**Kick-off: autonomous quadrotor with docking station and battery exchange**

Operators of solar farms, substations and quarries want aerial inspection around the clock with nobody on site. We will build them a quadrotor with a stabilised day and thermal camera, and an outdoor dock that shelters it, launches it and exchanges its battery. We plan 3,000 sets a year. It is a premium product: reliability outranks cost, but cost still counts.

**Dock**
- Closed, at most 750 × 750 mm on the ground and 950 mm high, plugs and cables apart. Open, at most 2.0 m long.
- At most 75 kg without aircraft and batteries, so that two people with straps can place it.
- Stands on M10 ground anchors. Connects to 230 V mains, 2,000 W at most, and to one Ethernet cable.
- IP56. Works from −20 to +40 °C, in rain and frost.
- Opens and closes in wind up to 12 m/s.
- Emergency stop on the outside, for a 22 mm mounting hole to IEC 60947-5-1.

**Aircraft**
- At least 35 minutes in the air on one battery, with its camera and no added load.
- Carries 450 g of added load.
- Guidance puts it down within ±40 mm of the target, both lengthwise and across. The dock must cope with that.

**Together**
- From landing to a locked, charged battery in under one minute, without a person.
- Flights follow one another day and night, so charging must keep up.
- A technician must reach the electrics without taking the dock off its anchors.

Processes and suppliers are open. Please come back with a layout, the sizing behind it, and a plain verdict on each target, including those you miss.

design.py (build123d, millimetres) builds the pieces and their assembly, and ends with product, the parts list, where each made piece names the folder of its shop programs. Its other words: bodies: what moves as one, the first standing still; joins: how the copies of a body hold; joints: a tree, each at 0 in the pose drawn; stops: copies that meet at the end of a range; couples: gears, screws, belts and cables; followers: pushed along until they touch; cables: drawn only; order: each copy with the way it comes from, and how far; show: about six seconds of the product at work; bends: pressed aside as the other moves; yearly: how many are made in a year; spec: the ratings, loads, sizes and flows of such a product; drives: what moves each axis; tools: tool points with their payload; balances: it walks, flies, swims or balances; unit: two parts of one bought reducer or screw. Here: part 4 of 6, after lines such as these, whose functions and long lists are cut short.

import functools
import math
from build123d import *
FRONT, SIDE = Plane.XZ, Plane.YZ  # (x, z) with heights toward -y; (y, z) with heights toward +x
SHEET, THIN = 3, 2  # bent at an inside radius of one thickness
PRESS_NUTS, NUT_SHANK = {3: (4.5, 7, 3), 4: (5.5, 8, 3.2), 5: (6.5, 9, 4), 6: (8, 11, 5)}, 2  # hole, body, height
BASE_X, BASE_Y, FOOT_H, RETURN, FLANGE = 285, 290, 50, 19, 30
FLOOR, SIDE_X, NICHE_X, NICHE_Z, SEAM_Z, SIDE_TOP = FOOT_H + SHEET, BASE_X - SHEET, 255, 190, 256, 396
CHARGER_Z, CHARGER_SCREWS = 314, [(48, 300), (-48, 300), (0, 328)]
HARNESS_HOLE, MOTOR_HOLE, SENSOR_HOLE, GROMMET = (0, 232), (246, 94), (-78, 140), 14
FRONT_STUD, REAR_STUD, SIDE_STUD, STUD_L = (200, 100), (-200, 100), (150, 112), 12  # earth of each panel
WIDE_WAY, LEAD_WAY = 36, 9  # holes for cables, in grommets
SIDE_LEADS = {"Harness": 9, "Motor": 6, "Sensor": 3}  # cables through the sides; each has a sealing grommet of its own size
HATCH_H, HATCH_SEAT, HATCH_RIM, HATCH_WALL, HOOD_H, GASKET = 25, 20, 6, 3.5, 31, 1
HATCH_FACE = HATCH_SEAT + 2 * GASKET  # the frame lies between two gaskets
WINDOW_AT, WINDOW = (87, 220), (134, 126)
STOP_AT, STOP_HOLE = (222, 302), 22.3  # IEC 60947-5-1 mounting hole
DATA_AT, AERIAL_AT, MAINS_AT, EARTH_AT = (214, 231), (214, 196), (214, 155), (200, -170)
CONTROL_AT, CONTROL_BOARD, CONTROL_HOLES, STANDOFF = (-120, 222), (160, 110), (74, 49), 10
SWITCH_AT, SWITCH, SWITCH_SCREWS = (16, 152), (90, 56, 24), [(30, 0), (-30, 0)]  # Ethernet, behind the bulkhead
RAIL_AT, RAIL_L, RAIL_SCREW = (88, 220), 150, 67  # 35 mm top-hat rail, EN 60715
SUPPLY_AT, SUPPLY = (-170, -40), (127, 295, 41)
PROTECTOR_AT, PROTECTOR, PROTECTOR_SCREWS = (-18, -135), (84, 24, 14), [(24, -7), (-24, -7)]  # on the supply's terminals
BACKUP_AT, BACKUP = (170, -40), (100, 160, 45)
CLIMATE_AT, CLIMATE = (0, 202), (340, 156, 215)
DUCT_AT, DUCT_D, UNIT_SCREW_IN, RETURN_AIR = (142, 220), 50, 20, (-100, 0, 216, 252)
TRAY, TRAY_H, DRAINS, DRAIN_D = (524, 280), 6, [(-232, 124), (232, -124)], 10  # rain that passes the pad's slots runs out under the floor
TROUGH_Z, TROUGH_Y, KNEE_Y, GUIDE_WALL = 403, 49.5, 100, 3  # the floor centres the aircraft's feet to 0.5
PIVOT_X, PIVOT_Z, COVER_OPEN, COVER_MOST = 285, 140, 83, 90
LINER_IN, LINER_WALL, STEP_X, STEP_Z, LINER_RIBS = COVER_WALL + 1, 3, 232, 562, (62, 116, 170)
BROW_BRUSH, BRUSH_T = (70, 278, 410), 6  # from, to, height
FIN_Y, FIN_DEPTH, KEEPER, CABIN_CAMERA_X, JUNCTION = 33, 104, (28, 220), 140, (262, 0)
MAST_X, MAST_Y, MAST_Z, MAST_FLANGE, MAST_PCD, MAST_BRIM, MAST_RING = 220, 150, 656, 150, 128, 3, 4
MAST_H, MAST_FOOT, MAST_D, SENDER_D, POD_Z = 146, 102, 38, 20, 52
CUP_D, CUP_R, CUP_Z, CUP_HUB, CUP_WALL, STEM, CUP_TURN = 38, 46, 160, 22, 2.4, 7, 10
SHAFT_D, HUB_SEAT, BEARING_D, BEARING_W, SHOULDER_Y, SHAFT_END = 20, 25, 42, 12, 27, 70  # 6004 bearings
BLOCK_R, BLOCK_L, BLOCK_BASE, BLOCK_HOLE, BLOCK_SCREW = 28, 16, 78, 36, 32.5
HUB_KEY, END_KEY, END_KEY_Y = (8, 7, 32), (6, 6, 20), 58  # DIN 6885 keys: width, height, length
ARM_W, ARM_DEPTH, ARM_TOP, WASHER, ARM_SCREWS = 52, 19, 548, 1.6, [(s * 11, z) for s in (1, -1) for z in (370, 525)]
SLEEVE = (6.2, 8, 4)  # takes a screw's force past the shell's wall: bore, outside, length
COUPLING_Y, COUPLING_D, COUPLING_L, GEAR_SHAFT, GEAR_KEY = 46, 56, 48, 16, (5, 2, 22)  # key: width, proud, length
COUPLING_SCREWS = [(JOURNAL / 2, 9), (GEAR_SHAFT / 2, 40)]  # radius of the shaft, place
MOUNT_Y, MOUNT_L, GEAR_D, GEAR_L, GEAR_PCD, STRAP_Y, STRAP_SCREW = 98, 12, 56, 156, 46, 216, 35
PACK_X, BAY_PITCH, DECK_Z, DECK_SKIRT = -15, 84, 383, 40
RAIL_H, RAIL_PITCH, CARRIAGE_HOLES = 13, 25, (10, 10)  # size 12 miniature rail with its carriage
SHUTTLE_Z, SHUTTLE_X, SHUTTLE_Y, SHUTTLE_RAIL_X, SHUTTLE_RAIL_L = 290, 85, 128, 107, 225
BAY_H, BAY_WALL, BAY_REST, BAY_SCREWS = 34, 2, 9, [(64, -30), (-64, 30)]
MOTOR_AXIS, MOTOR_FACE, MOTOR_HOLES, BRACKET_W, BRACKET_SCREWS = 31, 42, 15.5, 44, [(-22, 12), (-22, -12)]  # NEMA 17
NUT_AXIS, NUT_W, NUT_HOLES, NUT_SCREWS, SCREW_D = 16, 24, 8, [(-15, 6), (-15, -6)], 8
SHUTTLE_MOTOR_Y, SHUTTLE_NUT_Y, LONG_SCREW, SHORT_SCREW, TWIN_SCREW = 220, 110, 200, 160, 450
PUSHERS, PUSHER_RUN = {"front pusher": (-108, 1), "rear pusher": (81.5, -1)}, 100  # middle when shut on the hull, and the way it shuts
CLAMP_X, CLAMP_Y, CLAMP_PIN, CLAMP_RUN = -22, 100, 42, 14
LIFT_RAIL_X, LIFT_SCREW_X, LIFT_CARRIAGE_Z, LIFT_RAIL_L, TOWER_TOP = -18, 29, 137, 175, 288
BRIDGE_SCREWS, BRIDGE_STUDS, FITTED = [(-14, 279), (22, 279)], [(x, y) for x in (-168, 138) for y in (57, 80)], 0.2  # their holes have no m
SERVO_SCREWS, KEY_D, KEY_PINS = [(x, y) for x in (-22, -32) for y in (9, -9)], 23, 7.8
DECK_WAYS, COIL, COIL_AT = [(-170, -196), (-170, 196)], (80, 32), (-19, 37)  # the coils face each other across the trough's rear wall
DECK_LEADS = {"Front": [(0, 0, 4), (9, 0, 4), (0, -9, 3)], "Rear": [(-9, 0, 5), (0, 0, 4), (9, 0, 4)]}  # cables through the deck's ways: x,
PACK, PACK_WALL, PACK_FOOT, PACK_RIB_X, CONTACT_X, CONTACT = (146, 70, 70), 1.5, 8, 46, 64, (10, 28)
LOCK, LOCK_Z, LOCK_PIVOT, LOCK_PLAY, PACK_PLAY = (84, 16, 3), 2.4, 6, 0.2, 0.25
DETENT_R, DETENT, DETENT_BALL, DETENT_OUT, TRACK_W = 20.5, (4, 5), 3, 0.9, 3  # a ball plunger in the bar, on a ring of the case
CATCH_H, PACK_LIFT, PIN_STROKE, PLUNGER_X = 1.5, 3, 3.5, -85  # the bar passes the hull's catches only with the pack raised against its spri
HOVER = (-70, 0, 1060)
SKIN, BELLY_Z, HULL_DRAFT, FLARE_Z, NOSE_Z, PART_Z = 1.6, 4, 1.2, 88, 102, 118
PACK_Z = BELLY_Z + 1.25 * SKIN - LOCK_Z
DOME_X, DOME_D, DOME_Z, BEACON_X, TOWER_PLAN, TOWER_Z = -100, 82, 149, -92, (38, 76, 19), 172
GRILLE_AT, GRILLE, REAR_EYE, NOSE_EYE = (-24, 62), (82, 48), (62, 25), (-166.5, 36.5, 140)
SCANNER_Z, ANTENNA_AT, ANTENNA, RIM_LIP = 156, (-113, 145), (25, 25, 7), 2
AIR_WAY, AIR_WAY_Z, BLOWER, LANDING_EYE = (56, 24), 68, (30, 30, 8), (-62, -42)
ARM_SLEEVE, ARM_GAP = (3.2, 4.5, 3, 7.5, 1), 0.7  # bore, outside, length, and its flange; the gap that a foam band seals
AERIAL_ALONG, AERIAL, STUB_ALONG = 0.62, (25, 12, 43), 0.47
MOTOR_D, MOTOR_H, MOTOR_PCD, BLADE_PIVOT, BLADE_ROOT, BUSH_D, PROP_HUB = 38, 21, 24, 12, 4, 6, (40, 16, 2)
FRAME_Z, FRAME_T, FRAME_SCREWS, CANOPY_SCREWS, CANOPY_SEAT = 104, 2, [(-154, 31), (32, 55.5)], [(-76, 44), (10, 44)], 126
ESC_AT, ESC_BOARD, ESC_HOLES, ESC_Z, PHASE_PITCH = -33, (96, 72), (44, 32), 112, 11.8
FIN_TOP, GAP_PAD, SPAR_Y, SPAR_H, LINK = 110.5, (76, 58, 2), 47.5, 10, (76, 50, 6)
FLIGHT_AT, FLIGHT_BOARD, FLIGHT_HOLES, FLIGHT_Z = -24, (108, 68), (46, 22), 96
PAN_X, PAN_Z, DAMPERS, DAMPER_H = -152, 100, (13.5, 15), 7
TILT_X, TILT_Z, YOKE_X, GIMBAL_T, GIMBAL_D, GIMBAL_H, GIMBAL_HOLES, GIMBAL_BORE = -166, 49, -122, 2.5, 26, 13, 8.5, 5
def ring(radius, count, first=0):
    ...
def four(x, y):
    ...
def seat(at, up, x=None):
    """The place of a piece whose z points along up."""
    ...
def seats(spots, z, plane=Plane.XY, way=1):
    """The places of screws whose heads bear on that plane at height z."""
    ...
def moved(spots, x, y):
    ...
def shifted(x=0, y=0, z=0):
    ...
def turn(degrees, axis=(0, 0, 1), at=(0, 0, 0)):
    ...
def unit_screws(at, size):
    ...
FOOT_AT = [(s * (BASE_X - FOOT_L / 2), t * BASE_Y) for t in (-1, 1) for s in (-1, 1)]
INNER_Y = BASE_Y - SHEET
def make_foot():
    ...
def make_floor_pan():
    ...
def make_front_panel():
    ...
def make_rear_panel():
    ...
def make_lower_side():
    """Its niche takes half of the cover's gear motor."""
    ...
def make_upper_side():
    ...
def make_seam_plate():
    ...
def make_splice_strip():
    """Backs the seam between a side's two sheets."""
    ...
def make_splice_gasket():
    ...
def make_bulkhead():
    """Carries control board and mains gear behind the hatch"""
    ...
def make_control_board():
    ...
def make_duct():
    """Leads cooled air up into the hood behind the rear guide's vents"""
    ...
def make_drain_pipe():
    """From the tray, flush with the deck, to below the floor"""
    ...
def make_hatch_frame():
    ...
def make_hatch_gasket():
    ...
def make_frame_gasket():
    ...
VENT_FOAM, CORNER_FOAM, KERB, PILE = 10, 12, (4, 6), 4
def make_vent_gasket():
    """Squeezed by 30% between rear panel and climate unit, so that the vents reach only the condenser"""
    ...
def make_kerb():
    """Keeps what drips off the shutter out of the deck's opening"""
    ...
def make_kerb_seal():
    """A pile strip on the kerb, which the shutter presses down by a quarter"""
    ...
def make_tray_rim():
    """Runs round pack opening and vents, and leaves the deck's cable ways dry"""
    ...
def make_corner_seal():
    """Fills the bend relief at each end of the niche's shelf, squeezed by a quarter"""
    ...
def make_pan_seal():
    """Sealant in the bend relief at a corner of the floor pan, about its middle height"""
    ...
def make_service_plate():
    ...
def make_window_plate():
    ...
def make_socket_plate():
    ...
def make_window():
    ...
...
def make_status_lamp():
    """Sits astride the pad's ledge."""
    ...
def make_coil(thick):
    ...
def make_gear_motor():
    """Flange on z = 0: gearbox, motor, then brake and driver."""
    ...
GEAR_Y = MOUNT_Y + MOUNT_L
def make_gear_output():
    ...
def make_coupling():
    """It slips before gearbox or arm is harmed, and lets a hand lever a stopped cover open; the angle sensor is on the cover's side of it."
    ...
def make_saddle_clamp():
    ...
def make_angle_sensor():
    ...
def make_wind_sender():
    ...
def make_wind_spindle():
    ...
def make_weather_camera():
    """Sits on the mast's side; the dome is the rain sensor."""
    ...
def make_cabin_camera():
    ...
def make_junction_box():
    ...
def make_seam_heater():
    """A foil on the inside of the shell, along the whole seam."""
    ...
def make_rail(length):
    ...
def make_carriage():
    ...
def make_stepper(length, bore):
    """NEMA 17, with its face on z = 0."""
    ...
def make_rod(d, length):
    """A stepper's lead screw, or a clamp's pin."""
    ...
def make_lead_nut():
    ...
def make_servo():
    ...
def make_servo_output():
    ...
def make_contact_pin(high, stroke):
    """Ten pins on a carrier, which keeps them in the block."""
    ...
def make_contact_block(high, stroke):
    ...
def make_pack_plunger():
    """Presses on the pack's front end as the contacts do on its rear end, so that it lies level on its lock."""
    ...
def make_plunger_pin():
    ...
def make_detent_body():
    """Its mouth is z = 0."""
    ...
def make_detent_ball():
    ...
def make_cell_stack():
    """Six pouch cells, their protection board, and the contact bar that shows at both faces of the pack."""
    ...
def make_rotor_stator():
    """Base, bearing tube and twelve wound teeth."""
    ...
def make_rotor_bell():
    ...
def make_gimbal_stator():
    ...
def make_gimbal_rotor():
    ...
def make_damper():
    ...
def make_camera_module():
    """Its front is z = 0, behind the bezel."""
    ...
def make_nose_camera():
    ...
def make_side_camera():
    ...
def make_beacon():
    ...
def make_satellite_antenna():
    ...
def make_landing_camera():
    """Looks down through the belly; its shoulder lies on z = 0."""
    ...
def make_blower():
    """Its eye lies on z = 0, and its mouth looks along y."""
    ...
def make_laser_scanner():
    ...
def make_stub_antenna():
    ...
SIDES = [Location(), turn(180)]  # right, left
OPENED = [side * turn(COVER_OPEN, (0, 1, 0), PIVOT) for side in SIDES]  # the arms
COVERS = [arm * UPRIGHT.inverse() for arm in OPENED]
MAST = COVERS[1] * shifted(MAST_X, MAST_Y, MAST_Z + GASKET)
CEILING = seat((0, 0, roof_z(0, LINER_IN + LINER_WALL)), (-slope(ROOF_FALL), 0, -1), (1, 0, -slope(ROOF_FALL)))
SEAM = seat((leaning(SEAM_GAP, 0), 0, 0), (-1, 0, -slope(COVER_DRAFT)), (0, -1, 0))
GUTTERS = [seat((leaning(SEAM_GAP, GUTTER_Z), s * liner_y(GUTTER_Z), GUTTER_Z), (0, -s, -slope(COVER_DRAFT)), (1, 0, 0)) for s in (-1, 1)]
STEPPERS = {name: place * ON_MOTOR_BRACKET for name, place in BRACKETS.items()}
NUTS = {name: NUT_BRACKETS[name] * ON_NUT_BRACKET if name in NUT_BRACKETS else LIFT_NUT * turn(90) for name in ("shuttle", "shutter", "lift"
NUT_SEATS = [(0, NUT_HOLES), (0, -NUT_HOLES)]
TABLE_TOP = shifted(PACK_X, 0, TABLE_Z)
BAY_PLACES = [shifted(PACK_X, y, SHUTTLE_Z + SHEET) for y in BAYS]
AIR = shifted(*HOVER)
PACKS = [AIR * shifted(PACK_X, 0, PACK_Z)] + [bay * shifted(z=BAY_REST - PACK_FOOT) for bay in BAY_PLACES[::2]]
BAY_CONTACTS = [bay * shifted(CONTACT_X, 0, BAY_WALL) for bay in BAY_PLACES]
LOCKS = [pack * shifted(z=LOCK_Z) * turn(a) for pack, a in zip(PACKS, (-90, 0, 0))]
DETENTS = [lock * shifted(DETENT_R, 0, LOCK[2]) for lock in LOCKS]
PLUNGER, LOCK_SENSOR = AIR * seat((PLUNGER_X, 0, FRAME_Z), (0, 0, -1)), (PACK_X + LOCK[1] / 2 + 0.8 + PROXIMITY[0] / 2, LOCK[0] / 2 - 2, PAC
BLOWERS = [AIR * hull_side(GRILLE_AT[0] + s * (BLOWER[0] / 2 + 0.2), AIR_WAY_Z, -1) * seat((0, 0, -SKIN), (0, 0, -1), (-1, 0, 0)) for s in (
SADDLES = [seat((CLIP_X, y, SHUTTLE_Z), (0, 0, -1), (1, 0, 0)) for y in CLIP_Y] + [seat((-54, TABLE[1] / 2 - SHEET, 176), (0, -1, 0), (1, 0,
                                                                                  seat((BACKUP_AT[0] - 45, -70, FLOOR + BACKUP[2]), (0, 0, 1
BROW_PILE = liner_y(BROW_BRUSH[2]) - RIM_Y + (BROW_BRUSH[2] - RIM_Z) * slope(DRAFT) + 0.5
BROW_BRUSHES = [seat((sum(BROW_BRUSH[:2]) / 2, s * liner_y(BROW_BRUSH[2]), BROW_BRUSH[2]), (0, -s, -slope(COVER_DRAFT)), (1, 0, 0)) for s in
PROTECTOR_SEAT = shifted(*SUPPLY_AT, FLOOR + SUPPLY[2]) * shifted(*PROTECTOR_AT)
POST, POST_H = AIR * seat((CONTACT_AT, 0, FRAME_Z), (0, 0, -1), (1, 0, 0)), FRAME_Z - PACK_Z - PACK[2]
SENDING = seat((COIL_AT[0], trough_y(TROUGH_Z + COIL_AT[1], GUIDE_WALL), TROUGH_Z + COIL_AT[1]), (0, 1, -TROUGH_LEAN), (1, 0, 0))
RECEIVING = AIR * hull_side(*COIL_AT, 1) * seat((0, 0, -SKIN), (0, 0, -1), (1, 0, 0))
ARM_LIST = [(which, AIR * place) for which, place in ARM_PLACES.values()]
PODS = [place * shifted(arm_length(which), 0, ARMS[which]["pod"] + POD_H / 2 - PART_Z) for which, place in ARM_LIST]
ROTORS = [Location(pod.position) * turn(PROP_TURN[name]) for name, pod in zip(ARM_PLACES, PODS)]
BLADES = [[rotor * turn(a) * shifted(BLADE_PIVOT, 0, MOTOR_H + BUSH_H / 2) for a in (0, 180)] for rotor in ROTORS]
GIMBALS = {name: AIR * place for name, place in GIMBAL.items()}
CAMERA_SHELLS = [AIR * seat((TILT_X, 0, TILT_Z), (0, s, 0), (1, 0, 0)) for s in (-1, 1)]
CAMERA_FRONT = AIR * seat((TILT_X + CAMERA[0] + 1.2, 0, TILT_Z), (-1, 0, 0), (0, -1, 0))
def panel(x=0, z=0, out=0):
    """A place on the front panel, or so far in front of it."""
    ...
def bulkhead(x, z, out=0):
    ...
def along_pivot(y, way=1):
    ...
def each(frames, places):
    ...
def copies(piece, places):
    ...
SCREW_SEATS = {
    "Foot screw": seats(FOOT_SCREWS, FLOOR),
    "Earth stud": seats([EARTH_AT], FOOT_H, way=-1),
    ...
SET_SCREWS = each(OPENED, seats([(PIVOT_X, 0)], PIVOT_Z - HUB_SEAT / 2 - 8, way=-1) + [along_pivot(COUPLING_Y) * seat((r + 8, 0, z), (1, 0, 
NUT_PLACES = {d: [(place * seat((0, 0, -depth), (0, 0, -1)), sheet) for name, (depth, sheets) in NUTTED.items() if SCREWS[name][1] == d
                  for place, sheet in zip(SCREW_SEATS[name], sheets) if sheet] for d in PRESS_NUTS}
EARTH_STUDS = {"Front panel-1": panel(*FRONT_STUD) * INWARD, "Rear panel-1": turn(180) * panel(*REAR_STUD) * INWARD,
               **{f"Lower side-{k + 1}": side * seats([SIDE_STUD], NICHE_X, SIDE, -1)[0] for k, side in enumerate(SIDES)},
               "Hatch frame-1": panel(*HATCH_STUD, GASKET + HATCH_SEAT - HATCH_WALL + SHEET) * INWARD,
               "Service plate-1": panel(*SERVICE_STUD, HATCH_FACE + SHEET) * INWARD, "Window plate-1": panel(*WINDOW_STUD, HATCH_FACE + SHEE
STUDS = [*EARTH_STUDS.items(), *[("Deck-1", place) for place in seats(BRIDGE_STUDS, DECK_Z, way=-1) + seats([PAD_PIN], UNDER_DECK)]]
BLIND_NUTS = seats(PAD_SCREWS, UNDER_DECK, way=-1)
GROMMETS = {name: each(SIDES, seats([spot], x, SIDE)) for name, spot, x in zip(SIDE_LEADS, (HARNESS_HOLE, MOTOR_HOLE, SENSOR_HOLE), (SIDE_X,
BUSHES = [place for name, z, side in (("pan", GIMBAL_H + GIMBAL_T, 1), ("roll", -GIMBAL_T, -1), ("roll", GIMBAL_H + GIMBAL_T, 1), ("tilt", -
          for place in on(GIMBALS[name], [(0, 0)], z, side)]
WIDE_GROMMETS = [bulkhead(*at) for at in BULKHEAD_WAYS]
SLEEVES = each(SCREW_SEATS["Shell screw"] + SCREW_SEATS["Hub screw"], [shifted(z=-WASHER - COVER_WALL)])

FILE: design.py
def press_nuts(d):
    return copies(make_press_nut(d), [place for place, _ in NUT_PLACES[d]])


def screws(name):
    return copies(make_screw(*SCREWS[name]), SCREW_SEATS[name])


if __name__ == "__main__":
    assembly = Compound(children=[
        # base
        *copies(make_foot(), [shifted(x, y) * turn(180 * (y > 0)) for x, y in FOOT_AT]),  # Foot
        Location() * make_floor_pan(),  # Floor pan-1
        *screws("Foot screw"),  # Foot screw
        *screws("Earth stud"),  # Earth stud
        shifted(*EARTH_AT, FLOOR) * make_lock_nut(6, 10, 5.2),  # Earth nut-1
        Location() * make_front_panel(),  # Front panel-1
        turn(180) * make_rear_panel(),  # Rear panel-1
        *copies(make_lower_side(), SIDES),  # Lower side
        *copies(make_upper_side(), SIDES),  # Upper side
        *copies(make_seam_plate(), SIDES),  # Seam plate
        *screws("Front screw"),  # Front screw
        *screws("Rear screw"),  # Rear screw
        *screws("Side screw"),  # Side screw
        *screws("Seam screw"),  # Seam screw
        *screws("Deck screw"),  # Deck screw
        *copies(make_grommet(GROMMET, DRAIN_D), seats(DRAINS, FLOOR)),  # Grommet
        *copies(make_grommet(GROMMET, SIDE_LEADS["Harness"]), GROMMETS["Harness"]),  # Harness grommet
        *copies(make_grommet(GROMMET, SIDE_LEADS["Motor"]), GROMMETS["Motor"]),  # Motor grommet
        *copies(make_grommet(GROMMET, SIDE_LEADS["Sensor"]), GROMMETS["Sensor"]),  # Sensor grommet
        *copies(make_grommet(WIDE_WAY, 30), WIDE_GROMMETS),  # Wide grommet
        shifted(*DECK_WAYS[0], DECK_Z) * make_deck_grommet("Front"),  # Front deck grommet-1
        shifted(*DECK_WAYS[1], DECK_Z) * make_deck_grommet("Rear"),  # Rear deck grommet-1
        *press_nuts(3),  # Press nut M3
        *press_nuts(4),  # Press nut M4
        *press_nuts(5),  # Press nut M5
        *press_nuts(6),  # Press nut M6
        *copies(make_blind_nut(), BLIND_NUTS),  # Blind nut
        *copies(make_ring(0, 4, STUD_L), [place for _, place in STUDS]),  # Panel stud
        *copies(make_lock_nut(4, 7, 3.2), each(EARTH_STUDS.values(), [shifted(z=SHEET)]) + seats(BRIDGE_STUDS, UNDER_DECK - SHEET, way=-1)),  # Stud nut
        *copies(make_pan_seal(), [seat((0, 0, FOOT_H + 2 * SHEET), (0, 0, s * t), (s, 0, 0)) for s, t in four(1, 1)]),  # Pan seal
        *copies(make_corner_seal(), each(SIDES, [seat((SIDE_X - 15, s * INNER_Y, NICHE_Z - SHEET / 2), (0, -s, 0), (1, 0, 0)) for s in (1, -1)])),  # Corner seal
        *copies(make_splice_gasket(), each(SIDES, [SIDE.offset(SIDE_X - SHEET - GASKET - 0.1).location])),  # Splice gasket
        *copies(make_splice_strip(), each(SIDES, [SIDE.offset(SIDE_X - 2 * SHEET - GASKET).location])),  # Splice strip
        *screws("Splice screw"),  # Splice screw
        turn(180) * panel(out=-SHEET - VENT_FOAM) * make_vent_gasket(),  # Vent gasket-1
        # hatch and controls
        panel(out=-0.1) * make_frame_gasket(),  # Frame gasket-1
        panel(out=GASKET) * make_hatch_frame(),  # Hatch frame-1
        panel(out=HATCH_FACE - GASKET - 0.1) * make_hatch_gasket(),  # Hatch gasket-1
        panel(out=HATCH_FACE) * make_service_plate(),  # Service plate-1
        panel(out=HATCH_FACE) * make_window_plate(),  # Window plate-1
        panel(*WINDOW_AT, HATCH_FACE + SHEET) * make_window(),  # Window-1
        *screws("Hatch screw"),  # Hatch screw
        panel(*STOP_AT) * make_stop_button(),  # Stop button-1
        panel(*STOP_AT) * make_stop_mushroom(),  # Stop mushroom-1
        panel(*STOP_AT, -SHEET - 6) * make_nut(22, 27, 6),  # Stop nut-1
        panel() * make_socket_plate(),  # Socket plate-1
        panel(*MAINS_AT, THIN) * make_socket(),  # Mains socket-1
        panel(*DATA_AT, THIN) * make_socket(),  # Data socket-1
        *copies(make_nut(24, 29, 5), [panel(*at, -SHEET - 5) for at in (MAINS_AT, DATA_AT)]),  # Socket nut
        panel(*MAINS_AT, THIN) * make_plug(),  # Mains plug-1
        panel(*DATA_AT, THIN) * make_plug(),  # Data plug-1
        panel(*AERIAL_AT, THIN) * make_aerial_socket(),  # Aerial socket-1
        panel(*AERIAL_AT, -SHEET - 4) * make_nut(16, 20, 4),  # Aerial nut-1
        # electrics
        shifted(*SUPPLY_AT, FLOOR) * make_power_supply(),  # Power supply-1
        shifted(*BACKUP_AT, FLOOR) * make_backup_converter(),  # Backup converter-1
        shifted(*CLIMATE_AT, FLOOR) * make_climate_unit(),  # Climate unit-1
        *screws("Unit screw"),  # Unit screw
        PROTECTOR_SEAT * make_protector(),  # Protector-1
        *screws("Terminal screw"),  # Terminal screw

        shifted(*DUCT_AT, FLOOR + CLIMATE[2]) * make_duct(),  # Duct-1
        *copies(make_charger(), each(SIDES, [seat((SIDE_X - SHEET, 0, CHARGER_Z), (-1, 0, 0), (0, -1, 0))])),  # Charger
        *screws("Charger screw"),  # Charger screw
        Location() * make_bulkhead(),  # Bulkhead-1
        *screws("Bulkhead screw"),  # Bulkhead screw
        bulkhead(*SWITCH_AT, -SHEET) * seat((0, 0, 0), (0, 0, -1), (1, 0, 0)) * make_network_switch(),  # Network switch-1
        *screws("Switch screw"),  # Switch screw
        *copies(make_standoff(), on(bulkhead(*CONTROL_AT), four(*CONTROL_HOLES))),  # Standoff
        bulkhead(*CONTROL_AT, STANDOFF) * make_control_board(),  # Control board-1
        *screws("Board screw"),  # Board screw
        bulkhead(*RAIL_AT) * make_hat_rail(),  # Hat rail-1
        *screws("Hat rail screw"),  # Hat rail screw
        bulkhead(RAIL_AT[0] + 36, RAIL_AT[1]) * make_rail_device(),  # Breaker-1
        bulkhead(*RAIL_AT) * make_rail_device(),  # Surge unit-1
        bulkhead(RAIL_AT[0] - 36, RAIL_AT[1]) * make_rail_device(),  # Contactor-1
        # pad
        Location() * make_pad_surround(),  # Pad surround-1
        *copies(make_pad_guide(), SIDES),  # Pad guide
        Location() * make_air_hood(),  # Air hood-1
        *screws("Guide screw"),  # Guide screw
        *screws("Pad screw"),  # Pad screw
        Location() * make_status_lamp(),  # Status lamp-1
        SENDING * make_coil(6),  # Charging coil-1
        # pivots
        *copies(make_pivot_plate(), SIDES),  # Pivot plate
        *copies(make_bearing_block(), each(SIDES, [along_pivot(s * SHOULDER_Y, s) for s in (1, -1)])),  # Bearing block
        *copies(make_ring(27.1, BEARING_D, BEARING_W), each(SIDES, [along_pivot(s * SHOULDER_Y, s) for s in (1, -1)])),  # Outer ring
        *copies(make_ring(SHAFT_D, 27, BEARING_W), each(OPENED, [along_pivot(s * SHOULDER_Y, s) for s in (1, -1)])),  # Inner ring
        *copies(make_motor_mount(), each(SIDES, [along_pivot(MOUNT_Y)])),  # Motor mount
        *screws("Block screw"),  # Block screw
        *copies(make_gear_motor(), each(SIDES, [along_pivot(GEAR_Y)])),  # Gear motor
        *copies(make_gear_output(), each(OPENED, [along_pivot(GEAR_Y)])),  # Gear output
        *screws("Gearbox screw"),  # Gearbox screw
        *copies(make_saddle_clamp(), each(SIDES, [along_pivot(STRAP_Y)])),  # Saddle clamp
        *screws("Strap screw"),  # Strap screw
        *copies(make_angle_sensor(), each(SIDES, [along_pivot(-SHOULDER_Y - BLOCK_L, -1)])),  # Angle sensor
        *screws("Sensor screw"),  # Sensor screw
        *copies(make_pivot_shaft(), each(OPENED, [along_pivot(0)])),  # Pivot shaft
        *copies(make_ring(0, 6, 3), each(OPENED, [along_pivot(SHAFT_START)])),  # Sensor magnet
        *copies(make_key(HUB_KEY), each(OPENED, [seat((PIVOT_X - key_floor(HUB_KEY, HUB_SEAT), 0, PIVOT_Z), (-1, 0, 0), (0, 1, 0))])),  # Hub key
        *copies(make_key(END_KEY), each(OPENED, [seat((PIVOT_X - key_floor(END_KEY, SHAFT_D), END_KEY_Y, PIVOT_Z), (-1, 0, 0), (0, 1, 0))])),  # Coupling key
        *copies(make_coupling(), each(OPENED, [along_pivot(COUPLING_Y)])),  # Coupling
        *copies(make_arm_hub(), each(OPENED, [along_pivot(0, -1)])),  # Arm hub
        *copies(make_set_screw(5), SET_SCREWS),  # Set screw
        # covers
        *copies(make_cover_arm(), OPENED),  # Cover arm
        COVERS[0] * make_right_shell(),  # Right shell-1
        COVERS[1] * make_left_shell(),  # Left shell-1
        *copies(make_ring(6.4, 18, WASHER), each(SCREW_SEATS["Shell screw"] + SCREW_SEATS["Hub screw"], [shifted(z=-WASHER)])),  # Shell washer
        *copies(make_ring(*SLEEVE), SLEEVES),  # Shell sleeve
        *screws("Shell screw"),  # Shell screw
        *screws("Hub screw"),  # Hub screw
        COVERS[0] * make_right_liner(),  # Right liner-1
        COVERS[1] * make_left_liner(),  # Left liner-1
        *screws("Liner screw"),  # Liner screw
        *copies(make_seam_heater(), COVERS),  # Seam heater
        *copies(make_block((BROW_BRUSH[1] - BROW_BRUSH[0], BRUSH_T, BROW_PILE)), each(COVERS, BROW_BRUSHES)),  # Brow brush
        *copies(make_junction_box(), each(COVERS, [shifted(*JUNCTION, STEP_Z - LINER_WALL)])),  # Junction box
        COVERS[0] * SEAM * make_seam_seal(),  # Seam seal-1
        *copies(make_gutter(), each(COVERS[:1], GUTTERS)),  # Gutter
        COVERS[0] * CEILING * make_roof_gutter(),  # Roof gutter-1
        COVERS[0] * CEILING * make_keeper(),  # Keeper-1
        COVERS[0] * CEILING * shifted(CABIN_CAMERA_X, 0, LINER_WALL) * make_cabin_camera(),  # Cabin camera-1
        MAST * shifted(z=-GASKET - 0.1) * make_mast_gasket(),  # Mast gasket-1
        MAST * make_mast(),  # Mast-1
        MAST * shifted(z=MAST_BRIM) * make_mast_ring(),  # Mast ring-1
        *screws("Mast screw"),  # Mast screw
        MAST * make_weather_camera(),  # Weather camera-1
        MAST * shifted(z=MAST_H) * make_wind_sender(),  # Wind sender-1
        MAST * shifted(z=MAST_H) * make_wind_spindle(),  # Wind spindle-1
        MAST * turn(CUP_TURN) * shifted(z=CUP_Z) * make_cup_hub(),  # Cup hub-1
        MAST * turn(CUP_TURN) * shifted(z=CUP_Z) * CUP_SCREW * shifted(z=-1) * make_set_screw(3),  # Cup screw-1
        *copies(make_wind_cup(), [MAST * turn(CUP_TURN + a) * seat((CUP_R, 0, CUP_Z), (0, -1, 0), (1, 0, 0)) for a in (0, 120, 240)]),  # Wind cup
        # exchanger
        Location() * make_deck(),  # Deck-1
        shifted(PACK_X, 0, DECK_Z) * make_kerb(),  # Kerb-1
        shifted(PACK_X, 0, DECK_Z + KERB[1]) * make_kerb_seal(),  # Kerb seal-1
        shifted(z=DECK_Z) * make_tray_rim(),  # Tray rim-1
        *copies(make_drain_pipe(), seats(DRAINS, FOOT_H - DRAIN_D)),  # Drain pipe
        *copies(make_motor_bracket(), BRACKETS.values()),  # Motor bracket
        *screws("Bracket screw"),  # Bracket screw
        *screws("Stepper screw"),  # Stepper screw
        *copies(make_stepper(48, SCREW_D), [STEPPERS["shuttle"], STEPPERS["shutter"]]),  # Slide motor
        *copies(make_rod(SCREW_D, LONG_SCREW), [STEPPERS["shuttle"], STEPPERS["shutter"]]),  # Slide spindle
        *copies(make_lead_nut(), [NUTS["shuttle"], NUTS["shutter"]]),  # Slide nut
        STEPPERS["lift"] * make_stepper(48, SCREW_D),  # Lift motor-1
        STEPPERS["lift"] * make_rod(SCREW_D, SHORT_SCREW),  # Lift spindle-1
        NUTS["lift"] * make_lead_nut(),  # Lift nut-1
        STEPPERS["pushers"] * make_stepper(48, SCREW_D),  # Pusher motor-1
        STEPPERS["pushers"] * make_rod(SCREW_D, TWIN_SCREW),  # Pusher spindle-1
        *copies(make_lead_nut(), [NUTS[name] for name in PUSHERS]),  # Pusher nut
        *screws("Nut screw"),  # Nut screw
        *copies(make_nut_bracket(), NUT_BRACKETS.values()),  # Nut bracket
        *screws("Nut bracket screw"),  # Nut bracket screw
        *copies(make_stepper(34, 6), [STEPPERS["front clamp"], STEPPERS["rear clamp"]]),  # Clamp motor
        *copies(make_rod(6, CLAMP_PIN), [STEPPERS["front clamp"], STEPPERS["rear clamp"]]),  # Clamp pin
        *copies(make_rail(SHUTTLE_RAIL_L), [RAILS[name] for name in ("left", "right", "shutter")]),  # Long rail
        *copies(make_carriage(), [CARRIAGES[name] for name in ("left", "right", "shutter")]),  # Carriage
        RAILS["lift"] * make_rail(LIFT_RAIL_L),  # Lift rail-1
        CARRIAGES["lift"] * make_carriage(),  # Lift carriage-1
        *copies(make_rail(LIFT_RAIL_L), [RAILS[name] for name in PUSHERS]),  # Pusher rail
        *copies(make_carriage(), [CARRIAGES[name] for name in PUSHERS]),  # Pusher carriage
        *copies(make_pusher(), [shifted(x) for x in PUSHER_X.values()]),  # Pusher
        *screws("Pusher screw"),  # Pusher screw
        *copies(make_rail_stop(), RAIL_STOPS),  # Rail stop
        *copies(make_proximity_sensor(), HOMES),  # Home sensor
        *screws("Home screw"),  # Home screw
        *copies(make_cable_saddle(), SADDLES),  # Cable saddle
        *screws("Rail screw"),  # Rail screw
        *screws("Carriage screw"),  # Carriage screw
        Location() * make_shutter(),  # Shutter-1
        *screws("Shutter screw"),  # Shutter screw
        Location() * make_shuttle(),  # Shuttle-1
        *copies(make_bay(), BAY_PLACES),  # Bay
        *copies(make_grommet(LEAD_WAY, 6.4, lip=0.7), seats([(PACK_X + CONTACT_X, y) for y in BAYS], SHUTTLE_Z, way=-1)),  # Lead grommet
        *screws("Bay screw"),  # Bay screw
        *copies(make_contact_block(BAY_REST - BAY_WALL, 0), BAY_CONTACTS),  # Charging contact
        *copies(make_contact_pin(BAY_REST - BAY_WALL, 0), BAY_CONTACTS),  # Charging pin
        Location() * make_lift_tower(),  # Lift tower-1
        *screws("Tower screw"),  # Tower screw
        Location() * make_tower_bridge(),  # Tower bridge-1
        *screws("Bridge screw"),  # Bridge screw
        Location() * make_lift_column(),  # Lift column-1
        TABLE_TOP * shifted(z=-SHEET) * make_servo(),  # Key servo-1
        TABLE_TOP * shifted(z=-SHEET) * make_servo_output(),  # Servo output-1
        *screws("Servo screw"),  # Servo screw
        TABLE_TOP * make_lock_key(),  # Lock key-1
        # packs: one aboard, two in their bays
        *copies(make_pack_case(), PACKS),  # Pack case
        *copies(make_cell_stack(), PACKS),  # Cell stack
        *copies(make_pack_lid(), each(PACKS, [shifted(z=PACK_RIM)])),  # Pack lid
        *copies(make_pack_lock(), LOCKS),  # Pack lock
        *copies(make_detent_body(), DETENTS),  # Detent
        *copies(make_detent_ball(), each(DETENTS, [shifted(z=DETENT_OUT - DETENT_BALL / 2)])),  # Detent ball
        *screws("Lock screw"),  # Lock screw
        # aircraft
        AIR * make_hull(),  # Hull-1
        RECEIVING * make_coil(4),  # Receiving coil-1
        AIR * make_bay_lining(),  # Bay lining-1
        *copies(make_grille(), [AIR * hull_side(*GRILLE_AT, s) for s in (-1, 1)]),  # Grille
        *copies(make_blower(), BLOWERS),  # Blower
        AIR * shifted(*LOCK_SENSOR) * make_proximity_sensor(),  # Lock sensor-1
        AIR * shifted(*LANDING_EYE, PACK_Z + LOCK_Z) * make_landing_camera(),  # Landing camera-1
        *copies(make_ring(7.2, 17, 1.2), [AIR * hull_side(CLAMP_X, CLAMP_Z, s) for s in (-1, 1)]),  # Clamp eye
        *copies(make_side_camera(), [AIR * rear_eye(s) for s in (-1, 1)]),  # Side camera
        *copies(make_nose_camera(), each([AIR], NOSE_EYES)),  # Nose camera
        AIR * make_frame(),  # Frame-1
        *screws("Frame screw"),  # Frame screw
        AIR * shifted(ESC_AT, 0, ESC_Z - GAP_PAD[2]) * make_block(GAP_PAD),  # Gap pad-1
        AIR * shifted(ESC_AT, 0, ESC_Z) * make_motor_board(),  # Motor board-1
        AIR * shifted(FLIGHT_AT, 0, FRAME_Z - LINK[2]) * make_block(LINK),  # Link module-1
        AIR * seat((FLIGHT_AT, 0, FLIGHT_Z), (0, 0, -1), (1, 0, 0)) * make_flight_board(),  # Flight board-1
        *screws("Avionics screw"),  # Avionics screw
        POST * make_contact_block(POST_H, PIN_STROKE),  # Pack contact-1
        POST * make_contact_pin(POST_H, PIN_STROKE),  # Contact pin-1
        PLUNGER * make_pack_plunger(),  # Pack plunger-1
        PLUNGER * make_plunger_pin(),  # Plunger pin-1
        AIR * make_canopy(),  # Canopy-1
        *screws("Canopy screw"),  # Canopy screw
        AIR * shifted(BEACON_X, 0, DOME_Z) * make_beacon(),  # Beacon-1
        AIR * shifted(ANTENNA_AT[0], 0, ANTENNA_AT[1]) * make_satellite_antenna(),  # Satellite antenna-1
        AIR * shifted(SCANNER_X, 0, SCANNER_Z - SKIN) * make_laser_scanner(),  # Laser scanner-1
        AIR * shifted(SCANNER_X, 0, SCANNER_Z) * make_scanner_window(),  # Scanner window-1
        *copies(make_front_arm(), [place for _, place in ARM_LIST[:2]]),  # Front arm
        *copies(make_rear_arm(), [place for _, place in ARM_LIST[2:]]),  # Rear arm
        *copies(make_front_arm_cover(), [place for _, place in ARM_LIST[:2]]),  # Front arm cover
        *copies(make_rear_arm_cover(), [place for _, place in ARM_LIST[2:]]),  # Rear arm cover
        *copies(make_stub_antenna(), [place * seat((x := STUB_ALONG * arm_length(which), 0, arm_rise(which, x) - 9), (0, 0, -1)) for which, place in ARM_LIST[:2]]),  # Stub antenna
        *copies(make_arm_seal(), [place for _, place in ARM_LIST]),  # Arm seal
        *copies(make_arm_sleeve(), each(SCREW_SEATS["Arm screw"] + SCREW_SEATS["Motor screw"], [shifted(z=-ARM_SLEEVE[4])])),  # Arm sleeve
        *screws("Arm screw"),  # Arm screw
        *copies(make_rotor_stator(), PODS),  # Motor stator
        *copies(make_rotor_bell(), ROTORS),  # Motor bell
        *screws("Motor screw"),  # Motor screw
        *copies(make_left_blade(), BLADES[1] + BLADES[2]),  # Left blade
        *copies(make_right_blade(), BLADES[0] + BLADES[3]),  # Right blade
        *copies(make_prop_hub(), each(ROTORS, [shifted(z=MOTOR_H)])),  # Prop hub
        *screws("Blade screw"),  # Blade screw
        # gimbal
        *copies(make_damper(), on(AIR, DAMPER_AT, FRAME_TOP)),  # Damper
        AIR * make_damper_plate(),  # Damper plate-1
        AIR * shifted(PAN_X, 0, PAN_Z + GIMBAL_H + THIN) * make_grommet(GIMBAL_BORE, 3.6, THIN, 0.5),  # Gimbal grommet-1
        *copies(make_cable_bush(), BUSHES),  # Cable bush
        *copies(make_gimbal_stator(), [GIMBALS[name] for name in ("pan", "roll", "tilt")]),  # Gimbal stator
        *copies(make_gimbal_rotor(), [GIMBALS[name] for name in ("pan", "roll", "tilt")]),  # Gimbal rotor
        GIMBALS["idler"] * make_gimbal_stator(),  # Idler housing-1
        GIMBALS["idler"] * make_gimbal_rotor(),  # Idler hub-1
        AIR * make_pan_arm(),  # Pan arm-1
        AIR * make_yoke(),  # Yoke-1
        *screws("Gimbal screw"),  # Gimbal screw
        *screws("Camera screw"),  # Camera screw
        *copies(make_gimbal_cap(), [AIR * seat((TILT_X, s * (YOKE_Y + GIMBAL_T), TILT_Z), (0, s, 0), (1, 0, 0)) for s in (-1, 1)]),  # Gimbal cap
        *copies(make_camera_shell(), CAMERA_SHELLS),  # Camera shell
        CAMERA_FRONT * make_camera_module(),  # Camera module-1
        CAMERA_FRONT * make_lens_bezel(),  # Lens bezel-1
    ])


# ---------------------------------------------------------------- product
GREY, PALE, DARK, BLACK = "#a9acb6 plastic", "#c9ccd4 plastic", "#303238 plastic", "#1b1c1f plastic"
PANEL_PAINT, SIDE_PAINT, BLACK_PAINT = "#bfc2cb paint", "#8d909b paint", "#1b1c1f paint"
AL_SHEET, AL_BAR, STEEL_SHEET = "aluminium 5052-H32", "aluminium 6061-T6", "galvanised steel DX51D"
MADE = [(AL_SHEET, PANEL_PAINT, ["Front panel", "Rear panel", "Service plate", "Window plate"]),
        (AL_SHEET, SIDE_PAINT, ["Lower side", "Upper side", "Seam plate", "Pivot plate"]), (STEEL_SHEET, "zinc steel", ["Floor pan"]), ("PC V0", "#8d909b plastic", ["Socket plate"]),
        (AL_SHEET, "aluminium", ["Splice strip", "Bulkhead", "Deck", "Motor bracket", "Nut bracket", "Shutter", "Shuttle", "Lift tower", "Lift column", "Tower bridge", "Pusher", "Pack lock", "Mast ring", "Damper plate", "Lens bezel"]),
        (AL_SHEET, BLACK_PAINT, ["Pan arm", "Yoke"]),
        (STEEL_SHEET, BLACK_PAINT, ["Foot", "Cover arm"]),
        ("aluminium A380", "aluminium", ["Bearing block"]), ("aluminium A380", BLACK_PAINT, ["Motor mount", "Prop hub"]), (AL_BAR, BLACK_PAINT, ["Arm hub"]),
        ("stainless steel 303", "stainless steel", ["Pivot shaft"]),
        ("aluminium A380", PANEL_PAINT, ["Hatch frame"]), ("aluminium A380", "aluminium", ["Frame"]), ("aluminium A380", "#6d7079 paint", ["Camera shell"]),
        ("ASA", GREY, ["Left shell", "Right shell"]), ("ASA", PALE, ["Pad guide", "Mast"]), ("PA6-GF30", PALE, ["Wind cup"]), (AL_BAR, "aluminium", ["Cup hub"]),
        ("ASA", DARK, ["Pad surround", "Left liner", "Right liner", "Gutter"]), ("PVC", DARK, ["Roof gutter"]), ("ASA", BLACK, ["Keeper"]), ("PC", "#0c0d10 plastic", ["Window"]), ("PVC", GREY, ["Duct", "Drain pipe"]),
        ("rubber EPDM", "black rubber", ["Hatch gasket", "Frame gasket", "Splice gasket", "Mast gasket", "Kerb", "Tray rim"]), ("foam", "black rubber", ["Vent gasket", "Corner seal"]),
        ("ASA", BLACK, ["Air hood"]), ("PC", "clear", ["Scanner window"]),
        ("PC-ABS V0", DARK, ["Bay", "Pack case", "Pack lid"]), ("PA6-GF30", DARK, ["Left blade", "Right blade"]), ("zinc", "zinc steel", ["Lock key"]),
        ("PC-ABS", "#bcc0c9 plastic", ["Hull", "Canopy"]), ("PC-ABS", BLACK, ["Bay lining"]), ("PC-ABS", "#7f848f plastic", ["Grille", "Gimbal cap"]),
        ("PA6-GF30", "#bcc0c9 plastic", ["Front arm", "Rear arm", "Front arm cover", "Rear arm cover"]),
        ("FR4", "green", ["Control board", "Motor board", "Flight board"])]
PITCH = {2: 0.4, 3: 0.5, 4: 0.7, 5: 0.8, 6: 1, 16: 1.5, 22: 1.5, 24: 1.5}


def thread(d, z0, z1, spots=((0, 0),), male=False):
    return [{"male": male, "d": d, "pitch": PITCH[d], "from": [x, y, z0], "to": [x, y, z1]} for x, y in spots]


def bought(name, grams, finish="black plastic", threads=(), **more):
    return {"bought": name, "grams": grams, "finish": finish, **({"threads": threads} if threads else {}), **more}


# 30 W at 3000 rpm is 0.095 N m, and 45 N m after 720:1 at 66%; the driver's limit of 1.3 A gives 70
GEAR_MOTOR = "brushless gear motor 48 V 30 W, planetary gearbox 56 of 720:1, with brake, Hall sensors and CAN driver limited to 1.3 A"
SLIDE_DRIVE = "closed-loop stepper NEMA 17 x 34, 0.28 N m, with a CAN driver of 14 on its back, 48 V 2 A, lead screw Tr8x4 x 200 and nut"
LIFT_DRIVE = "closed-loop stepper NEMA 17 x 34, 0.28 N m, with a CAN driver of 14 on its back, 48 V 2 A, self-locking lead screw Tr8x2 x 160 and nut"
PUSHER_DRIVE = "closed-loop stepper NEMA 17 x 34, 0.28 N m, with a CAN driver of 14 on its back, 48 V 2 A, right- and left-hand lead screw Tr8x4 x 450 and two nuts"
CLAMP_DRIVE = "linear stepper actuator NEMA 17 x 20 with two end switches and a CAN driver of 14 on its back, 48 V 1 A, stroke 14"
SERVO, STOP = "bus servo 12 V 3 N m with magnetic encoder", "emergency stop switch 22 mm, 2 NC 48 V 6 A, twist release, with guard"
LONG_RAIL, SHORT_RAIL = "miniature rail MGN12 x 225 with carriage MGN12H", "miniature rail MGN12 x 175 with carriage MGN12H"
ROTOR_MOTOR, SENDER = "brushless outrunner motor 3510 22 V 300 W on two ball bearings", "wind speed sender 12 V on ball bearings"
CONTACT_BLOCK = "contact block with ten spring pins: three a pole for 30 A, four for battery bus, thermistor and enable"
CONTACT_POST = "contact post with ten spring pins, stroke 7, 20 N: three a pole for 75 A, four for battery bus, thermistor and enable"
PACK_PLUNGER, BALL_PLUNGER, BEARING = "spring plunger M4, 8 x 24, stroke 7, 18 N", "ball plunger 4 x 5, smooth, 6 N, stainless", "BEARING 6004 2RS stainless"
PROXIMITY_SENSOR = "inductive proximity sensor 6 x 6 x 19, 5 to 24 V, IP68"
GIMBAL_MOTOR, IDLER = "hollow-shaft gimbal motor 2606 12 V with bearings, magnetic encoder and driver", "hollow-shaft bearing unit 26 x 13"
STEPPER_HOLES, CARRIAGE_TAPS = thread(3, 0, -4.5, four(MOTOR_HOLES, MOTOR_HOLES)), thread(3, RAIL_H, RAIL_H - 4, four(*CARRIAGE_HOLES))
NUT_TAPS, STATOR_TAPS, ROTOR_TAPS = thread(3, 0, 4, NUT_SEATS), thread(2, 0, 4, GIMBAL_SCREWS), thread(2, GIMBAL_H, GIMBAL_H - 4, GIMBAL_SCREWS)
SOCKET_THREADS = thread(24, 0, -24, male=True) + thread(22, 4, 16, male=True)
BOUGHT = {
    **{name: bought(f"hexagon nut M{d} with captive toothed lock washer, stainless", grams, "stainless steel", thread(d, 0, high)) for name, d, high, grams in (("Earth nut", 6, 6, 3), ("Stud nut", 4, 4, 1))},
    "Set screw": {"bought": "ISO4026 M5x8"},
    "Sensor magnet": {"bought": "MAGNET 6x3"}, "Cup screw": {"bought": "ISO4026 M3x8"}, "Panel stud": {"bought": f"STUD M4x{STUD_L}"},
    **{f"Press nut M{d}": bought(f"press nut M{d} x {high} with knurled shank, stainless", round(body ** 2 * high / 200, 1), "stainless steel", thread(d, -NUT_SHANK, high))
       for d, (_, body, high) in PRESS_NUTS.items()},
    "Shell sleeve": bought("spacer sleeve 6.2 x 8 x 4, stainless", 0.6, "stainless steel"),
    **{f"{name} grommet": bought(f"cable grommet {size}", grams, "black rubber", material="rubber EPDM") for name, size, grams in (("Wide", "36 x 30", 4), ("Lead", "9 x 6.4", 0.4), ("Gimbal", "5 x 3.6", 0.1))},
    "Cable bush": bought("flanged cable bush 5 x 3.8", 0.05, "black rubber", material="rubber EPDM"),
    "Outer ring": {"bought": BEARING, "finish": "stainless steel"}, "Inner ring": {"bought": BEARING, "finish": "stainless steel"},
    "Blind nut": bought("blind press nut M4 x 7 with knurled shank, stainless", 2, "stainless steel", thread(4, -NUT_SHANK, 5.5)),
    "Bracket screw": bought("button head sealing screw M4 x 10 with O-ring, stainless", 1.5, "stainless steel", thread(4, 0, -10, male=True)),
    **{f"{name} grommet": bought(f"sealing grommet 14 x {d}, IP67, grips its cable", 1.5, "black rubber", material="rubber EPDM") for name, d in SIDE_LEADS.items()},
    **{f"{end} deck grommet": bought(f"sealing grommet 36 for leads of {a[2]}, {b[2]} and {c[2]}, IP67, grips its cables", 9.5, "black rubber", material="rubber EPDM")
       for end, (a, b, c) in DECK_LEADS.items()},
    "Seam seal": bought("self-adhesive lip seal profile 9 x 4.4, cut to length", 14, "black rubber", material="rubber EPDM"),
    "Kerb seal": bought("self-adhesive pile weatherstrip 4 x 4 with a fin, cut to length", 3, "black rubber", material="felt"),
    "Brow brush": bought("self-adhesive brush strip 6 x 14 with a fin, cut to length", 8, "black rubber", material="felt"),
    "Arm seal": bought("closed-cell foam tape 7 x 1", 0.2, "black rubber", material="foam"),
    "Pan seal": bought("joint sealant, MS polymer, 1 ml", 1.5, "black rubber", material="silicone"),
    "Arm sleeve": bought("flanged compression sleeve 3.2 x 4.5 x 3, stainless", 0.4, "stainless steel"),
    "Gap pad": bought("thermal gap pad 76 x 58 x 2, 3 W/mK", 18, "#8fa3c4 plastic", material="silicone"),
    "Cable saddle": bought("self-adhesive cable saddle 20 x 7", 3), "Rail stop": bought("polyurethane buffer 8 x 10 on a stud M3", 1.5, threads=thread(3, 0, -5, male=True)),
    "Home sensor": bought(PROXIMITY_SENSOR, 3), "Lock sensor": bought(PROXIMITY_SENSOR, 3),
    "Detent": bought(BALL_PLUNGER, 0.3, "stainless steel"), "Detent ball": bought(BALL_PLUNGER, 0.1, "stainless steel"),
    "Pack plunger": bought(PACK_PLUNGER, 4, "stainless steel", thread(4, 0, -4.5, male=True)), "Plunger pin": bought(PACK_PLUNGER, 1, "stainless steel"),
    "Protector": bought("electronic circuit protector 48 V, five channels of 15 A, resets itself", 90, PALE),
    "Network switch": bought("Ethernet switch with five ports, 48 V 3 W, with 65 W of PoE on one", 180, SIDE_PAINT, thread(4, 0, 8, SWITCH_SCREWS)),
    "Link module": bought("video link air unit with vision processor: six camera inputs, 2.4 and 5.8 GHz at 33 dBm, Wi-Fi, 12 V 10 W, sealed", 42, "aluminium"),
    "Blower": bought("blower fan 30 x 30 x 8, 5 V 1 W, IP68", 7), "Landing camera": bought("downward camera with infrared range sensor 5 V", 3, BLACK),
    "Lock screw": bought("flange head thread-forming screw 3 x 6, stainless", 0.8, "stainless steel", [{"male": True, "d": 3, "pitch": -1.3, "from": [0, 0, 0], "to": [0, 0, -6]}]),
    "Shell washer": bought("large washer ISO 7093 6.4 x 18 x 1.6, stainless", 2.8, "stainless steel"),
    "Junction box": bought("sealed junction box with four plugs, IP67", 30),
    "Hub key": bought("parallel key DIN 6885 A 8 x 7 x 32, stainless", 13, "stainless steel"),
    "Coupling key": bought("parallel key DIN 6885 A 6 x 6 x 20, stainless", 5, "stainless steel"),
    "Grommet": bought("cable grommet 14 x 10", 1, "black rubber", material="rubber EPDM"),
    "Standoff": bought("hexagon standoff M3 x 10, male and female", 2, "brass", thread(3, 0, -5, male=True) + thread(3, STANDOFF, 2)),
    "Stop button": bought(STOP, 70, "#f2d21b plastic", thread(22, 0, -14, male=True)), "Stop mushroom": bought(STOP, 15, "#d8141e plastic"),
    "Stop nut": bought("panel nut M22 x 1.5", 4, threads=thread(22, 0, 6)), "Socket nut": bought("panel nut M24 x 1.5", 4, threads=thread(24, 0, 5)),

    "Mains socket": bought("sealed mains inlet 250 V 16 A with earth, IP67", 35, threads=SOCKET_THREADS),
    "Data socket": bought("sealed RJ45 socket with surge arrester, IP67", 30, threads=SOCKET_THREADS),
    "Mains plug": bought("sealed mains plug 250 V 16 A with cord grip, IP67", 55, threads=thread(22, 4, 16)),
    "Data plug": bought("sealed RJ45 plug with cord grip, IP67", 45, threads=thread(22, 4, 16)),
    "Aerial socket": bought("N socket with cap", 45, "brass", thread(16, 0, -20, male=True)), "Aerial nut": bought("panel nut M16 x 1.5", 5, "brass", thread(16, 0, 4)),
    "Power supply": bought("power supply 100-240 V to 48 V 42 A 2000 W with fan", 1950, "aluminium",
                           thread(4, 0, 8, unit_screws((0, 0), SUPPLY)) + thread(4, SUPPLY[2], SUPPLY[2] - 8, moved(PROTECTOR_SCREWS, *PROTECTOR_AT))),
    "Backup converter": bought("backup converter 18-26 V to 48 V 300 W, with the charging coil's driver", 850, "aluminium", thread(4, 0, 8, unit_screws((0, 0), BACKUP))),
    "Climate unit": bought("compressor climate unit 48 V 450 W with fans and heater cut-out", 9000, SIDE_PAINT, thread(4, 0, 8, unit_screws((0, 0), CLIMATE))),
    "Charger": bought("battery charger 48 V to 15-25.8 V 22 A with bay selector and battery bus", 950, "aluminium", thread(4, 0, 8, moved(CHARGER_SCREWS, 0, -CHARGER_Z))),
    "Hat rail": bought("top-hat rail EN 60715 35 x 7.5 x 150", 50, "zinc steel"),
    "Breaker": bought("circuit breaker 2-pole 230 V 16 A with 30 mA residual current trip", 220, PALE), "Surge unit": bought("surge arrester 230 V 20 kA", 210, PALE),
    "Contactor": bought("contactor 48 V DC 25 A, coil 48 V 2 W", 230, PALE),
    "Status lamp": bought("amber LED status lamp 12 V 1 W", 20, "#ff8a2a plastic"),
    "Charging coil": bought("resonant charging coil 60 W on ferrite, potted", 60, "copper"), "Receiving coil": bought("resonant receiving coil 60 W with 6S charger", 40, "copper"),
    "Gear motor": bought(GEAR_MOTOR, 2180, "#e3e4e8 paint", thread(4, 0, 12, ring(GEAR_PCD / 2, 4, 45))), "Gear output": bought(GEAR_MOTOR, 70, "steel"),
    "Coupling": bought("slip clutch coupling 56 x 48, set to 60 N m, keyed bores 20 and 16, stainless", 640, "stainless steel",
                       [{"male": False, "d": 5, "pitch": 0.8, "from": [COUPLING_D / 2, 0, z], "to": [r, 0, z]} for r, z in COUPLING_SCREWS]),
    "Saddle clamp": bought("saddle clamp 56, coated", 35, BLACK_PAINT), "Angle sensor": bought("magnetic angle sensor 12 V, CAN, IP67", 35),
    "Seam heater": bought("self-limiting heating foil 30 wide, 48 V 40 W with thermal fuse", 25, "black rubber", material="silicone"),
    "Cabin camera": bought("cabin network camera 1080p with lamp and humidity sensor, 12 V 3 W", 90, DARK),
    "Weather camera": bought("outdoor network camera 1080p with lamp and rain sensor, 12 V 3 W", 60, PALE),
    "Wind sender": bought(SENDER, 25, "aluminium"), "Wind spindle": bought(SENDER, 4, "stainless steel"),
    "Slide motor": bought(SLIDE_DRIVE, 260, BLACK_PAINT, STEPPER_HOLES), "Slide spindle": bought(SLIDE_DRIVE, 130, "stainless steel"), "Slide nut": bought(SLIDE_DRIVE, 14, "brass", NUT_TAPS),
    "Lift motor": bought(LIFT_DRIVE, 260, BLACK_PAINT, STEPPER_HOLES), "Lift spindle": bought(LIFT_DRIVE, 115, "stainless steel"), "Lift nut": bought(LIFT_DRIVE, 14, "brass", NUT_TAPS),
    "Clamp motor": bought(CLAMP_DRIVE, 190, BLACK_PAINT, STEPPER_HOLES), "Clamp pin": bought(CLAMP_DRIVE, 16, "stainless steel"),
    "Pusher motor": bought(PUSHER_DRIVE, 260, BLACK_PAINT, STEPPER_HOLES), "Pusher spindle": bought(PUSHER_DRIVE, 210, "stainless steel"), "Pusher nut": bought(PUSHER_DRIVE, 14, "brass", NUT_TAPS),
    "Pusher rail": bought(SHORT_RAIL, 114, "stainless steel"), "Pusher carriage": bought(SHORT_RAIL, 54, "stainless steel", CARRIAGE_TAPS),
    "Long rail": bought(LONG_RAIL, 146, "stainless steel"), "Carriage": bought(LONG_RAIL, 54, "stainless steel", CARRIAGE_TAPS),
    "Lift rail": bought(SHORT_RAIL, 114, "stainless steel"), "Lift carriage": bought(SHORT_RAIL, 54, "stainless steel", CARRIAGE_TAPS),
    "Key servo": bought(SERVO, 78, threads=thread(3, 0, -7, SERVO_SCREWS)), "Servo output": bought(SERVO, 4, "steel"),
    "Charging contact": bought(CONTACT_BLOCK, 4), "Charging pin": bought(CONTACT_BLOCK, 3, "brass"),
    "Pack contact": bought(CONTACT_POST, 10), "Contact pin": bought(CONTACT_POST, 10, "brass"),
    "Cell stack": bought("lithium-ion cells 6S 21.42 V 12138 mAh with protection board and battery bus, fuse, thermistor, heater, and terminals that are live only when enabled", 825, "aluminium"),
    "Clamp eye": bought("stainless washer 7.2 x 17 x 1.2", 1.7, "stainless steel"),
    "Side camera": bought("fisheye camera 5 V with coaxial video link", 12, "#4a4c54 plastic"), "Nose camera": bought("fisheye camera 5 V with coaxial video link, panel type", 6, BLACK),
    "Beacon": bought("beacon with upward range sensor 5 V", 8, BLACK), "Satellite antenna": bought("RTK patch antenna with receiver 5 V", 28, "#d9b9a0 plastic"),
    "Laser scanner": bought("rotating laser scanner 5 V 2 W", 60), "Stub antenna": bought("stub antenna 2.4 and 5.8 GHz", 3, "#4a4c54 plastic"),
    "Motor stator": bought(ROTOR_MOTOR, 62, "#3a3b40 paint", thread(3, 0, 4.5, ring(MOTOR_PCD / 2, 3))),
    "Motor bell": bought(ROTOR_MOTOR, 42, BLACK_PAINT, thread(3, MOTOR_H, MOTOR_H - 5, BLADE_PIVOTS)),
    "Damper": bought("gimbal damper 7 x 7", 0.3, "black rubber", material="silicone"),
    "Gimbal stator": bought(GIMBAL_MOTOR, 15, BLACK_PAINT, STATOR_TAPS), "Gimbal rotor": bought(GIMBAL_MOTOR, 11, BLACK_PAINT, ROTOR_TAPS),
    "Idler housing": bought(IDLER, 7, BLACK_PAINT, STATOR_TAPS), "Idler hub": bought(IDLER, 6, BLACK_PAINT, ROTOR_TAPS),
    "Camera module": bought("camera core: three cameras, thermal camera and rangefinder, coaxial video link, 12 V 9 W", 175, "#0c0d10 plastic"),
}
PIECES = {name: {"bought": f"{standard} {'' if standard == 'TAPPING' else 'M'}{d}x{length}", "finish": "stainless steel"} for name, (standard, d, length) in SCREWS.items()}
PIECES |= BOUGHT | {name: {"folder": name.lower().replace(" ", "_"), "material": material, "finish": finish} for material, finish, names in MADE for name in names}


def n(name, first=1, last=None):
    """The copies of a piece from first to last."""
    return [f"{name}-{k}" for k in range(first, (last or first) + 1)]


def nth(name, k, count):
    """The k-th set of so many copies, from 0."""
    return n(name, k * count + 1, (k + 1) * count)


def ones(*names, k=1):
    return [f"{name}-{k}" for name in names]


def point(place, x=0, y=0, z=0):
    return list((place * shifted(x, y, z)).position)


def way(place, x=0, y=0, z=1):
    return list((place * shifted(x, y, z)).position - place.position)


X, Y, Z = [1, 0, 0], [0, 1, 0], [0, 0, 1]
NX, NY, NZ = [-1, 0, 0], [0, -1, 0], [0, 0, -1]
HANDS, CORNERS = ["right", "left"], list(ARM_PLACES)
BLADE_NAMES = [n("Right blade", 1, 2), n("Left blade", 1, 2), n("Left blade", 3, 4), n("Right blade", 3, 4)]
ARM_NAMES = ["Front arm-1", "Front arm-2", "Rear arm-1", "Rear arm-2"]
ARM_COVER_NAMES = [name.replace("-", " cover-") for name in ARM_NAMES]


def cover_copies(k):
    return (ones("Pivot shaft", "Sensor magnet", "Hub key", "Coupling key", "Coupling", "Arm hub", "Gear output", "Cover arm", "Seam heater", "Junction box", k=k + 1)
            + nth("Set screw", k, 3) + nth("Inner ring", k, 2) + nth("Shell screw", k, 4) + nth("Hub screw", k, 2)
            + [c for name in ("Shell washer", "Shell sleeve") for c in nth(name, k, 4) + nth(name, k + 4, 2)] + nth("Press nut M5", k, 4) + nth("Liner screw", k, 4)
            + nth("Brow brush", k, 2))


def pack_copies(k):
    return ones("Pack case", "Cell stack", "Pack lid", "Lock screw", k=k)


BODIES = {
    "base": ["Floor pan-1"],
    "right cover": cover_copies(0) + ones("Right shell", "Right liner", "Roof gutter", "Seam seal", "Keeper", "Cabin camera") + n("Gutter", 1, 2),
    "left cover": cover_copies(1) + ones("Left shell", "Left liner", "Mast", "Mast gasket", "Mast ring", "Weather camera", "Wind sender") + n("Mast screw", 1, 6),
    "cup wheel": ones("Wind spindle", "Cup hub", "Cup screw") + n("Wind cup", 1, 3),
    "mushroom": ["Stop mushroom-1"],
    "shuttle": ones("Shuttle", "Slide nut", "Nut bracket") + n("Carriage", 1, 2) + n("Carriage screw", 1, 8) + n("Nut screw", 1, 2) + n("Nut bracket screw", 1, 2)
    + n("Bay", 1, 3) + n("Lead grommet", 1, 3) + n("Bay screw", 1, 6) + n("Charging contact", 1, 3) + n("Charging pin", 1, 3) + n("Cable saddle", 1, 2)
    + pack_copies(2) + pack_copies(3) + n("Pack lock", 2, 3) + n("Detent", 2, 3) + n("Detent ball", 2, 3),
    "shutter": ["Shutter-1", "Slide nut-2", "Nut bracket-2", "Carriage-3"] + n("Shutter screw", 1, 4) + n("Nut screw", 3, 4) + n("Nut bracket screw", 3, 4) + n("Press nut M3", 1, 2),
    "lift": ones("Lift column", "Lift carriage", "Lift nut", "Key servo") + n("Carriage screw", 9, 12) + n("Nut screw", 5, 6) + n("Servo screw", 1, 4) + ["Cable saddle-3"],
    **{name: ones("Pusher", "Pusher carriage", "Pusher nut", k=k + 1) + n("Nut bracket", k + 3) + nth("Pusher screw", k, 4) + nth("Nut screw", k + 3, 2)
       + nth("Nut bracket screw", k + 2, 2) + nth("Press nut M3", k + 1, 2) for k, name in enumerate(PUSHERS)},
    "shuttle spindle": ["Slide spindle-1"], "shutter spindle": ["Slide spindle-2"], "lift spindle": ["Lift spindle-1"], "pusher spindle": ["Pusher spindle-1"],
    "key": ones("Servo output", "Lock key"), "front clamp": ["Clamp pin-1"], "rear clamp": ["Clamp pin-2"],
    "aircraft": ones("Hull", "Bay lining", "Frame", "Motor board", "Flight board", "Pack contact", "Canopy", "Beacon", "Satellite antenna", "Laser scanner", "Damper plate", "Gimbal stator")
    + ones("Receiving coil", "Gimbal grommet", "Scanner window", "Link module", "Gap pad", "Landing camera", "Lock sensor", "Pack plunger") + n("Arm sleeve", 1, 28)
    + [c for name in ("Grille", "Clamp eye", "Side camera", "Nose camera", "Stub antenna", "Gimbal screw", "Blower") for c in n(name, 1, 2)] + ARM_NAMES + ARM_COVER_NAMES
    + [c for name in ("Frame screw", "Canopy screw", "Motor stator", "Damper", "Arm seal") for c in n(name, 1, 4)] + n("Avionics screw", 1, 8) + n("Arm screw", 1, 16) + n("Motor screw", 1, 12),
    "pack": pack_copies(1), "pack lock": ones("Pack lock", "Detent"), "detent": ["Detent ball-1"], "contacts": ["Contact pin-1"], "plunger": ["Plunger pin-1"],
    "pan arm": ["Gimbal rotor-1", "Pan arm-1", "Gimbal stator-2"] + n("Gimbal screw", 3, 4) + n("Gimbal screw", 9, 10) + n("Cable bush", 1, 2),
    "yoke": ["Gimbal rotor-2", "Yoke-1", "Gimbal stator-3", "Idler housing-1"] + n("Gimbal screw", 5, 8) + n("Gimbal screw", 11, 12) + n("Gimbal cap", 1, 2) + n("Cable bush", 3, 4),
    "camera": ["Gimbal rotor-3", "Idler hub-1", "Camera module-1", "Lens bezel-1", "Cable bush-5"] + n("Camera shell", 1, 2) + n("Camera screw", 1, 4),
    **{f"{corner} rotor": ones("Motor bell", "Prop hub", k=k + 1) + nth("Blade screw", k, 2) for k, corner in enumerate(CORNERS)},
    **{f"{corner} blade {j + 1}": [name] for corner, pair in zip(CORNERS, BLADE_NAMES) for j, name in enumerate(pair)},
}


def joint(name, kind, on_body, at, axis, moves=None, **more):
    return {"name": name, "type": kind, "on": on_body, "moves": moves or name, "at": at, "axis": axis, **more}


APPROACH, PACK_RUN = Vector(HOVER) - Vector(0, 0, TROUGH_Z), TROUGH_Z + PACK_Z - point(PACKS[1])[2]
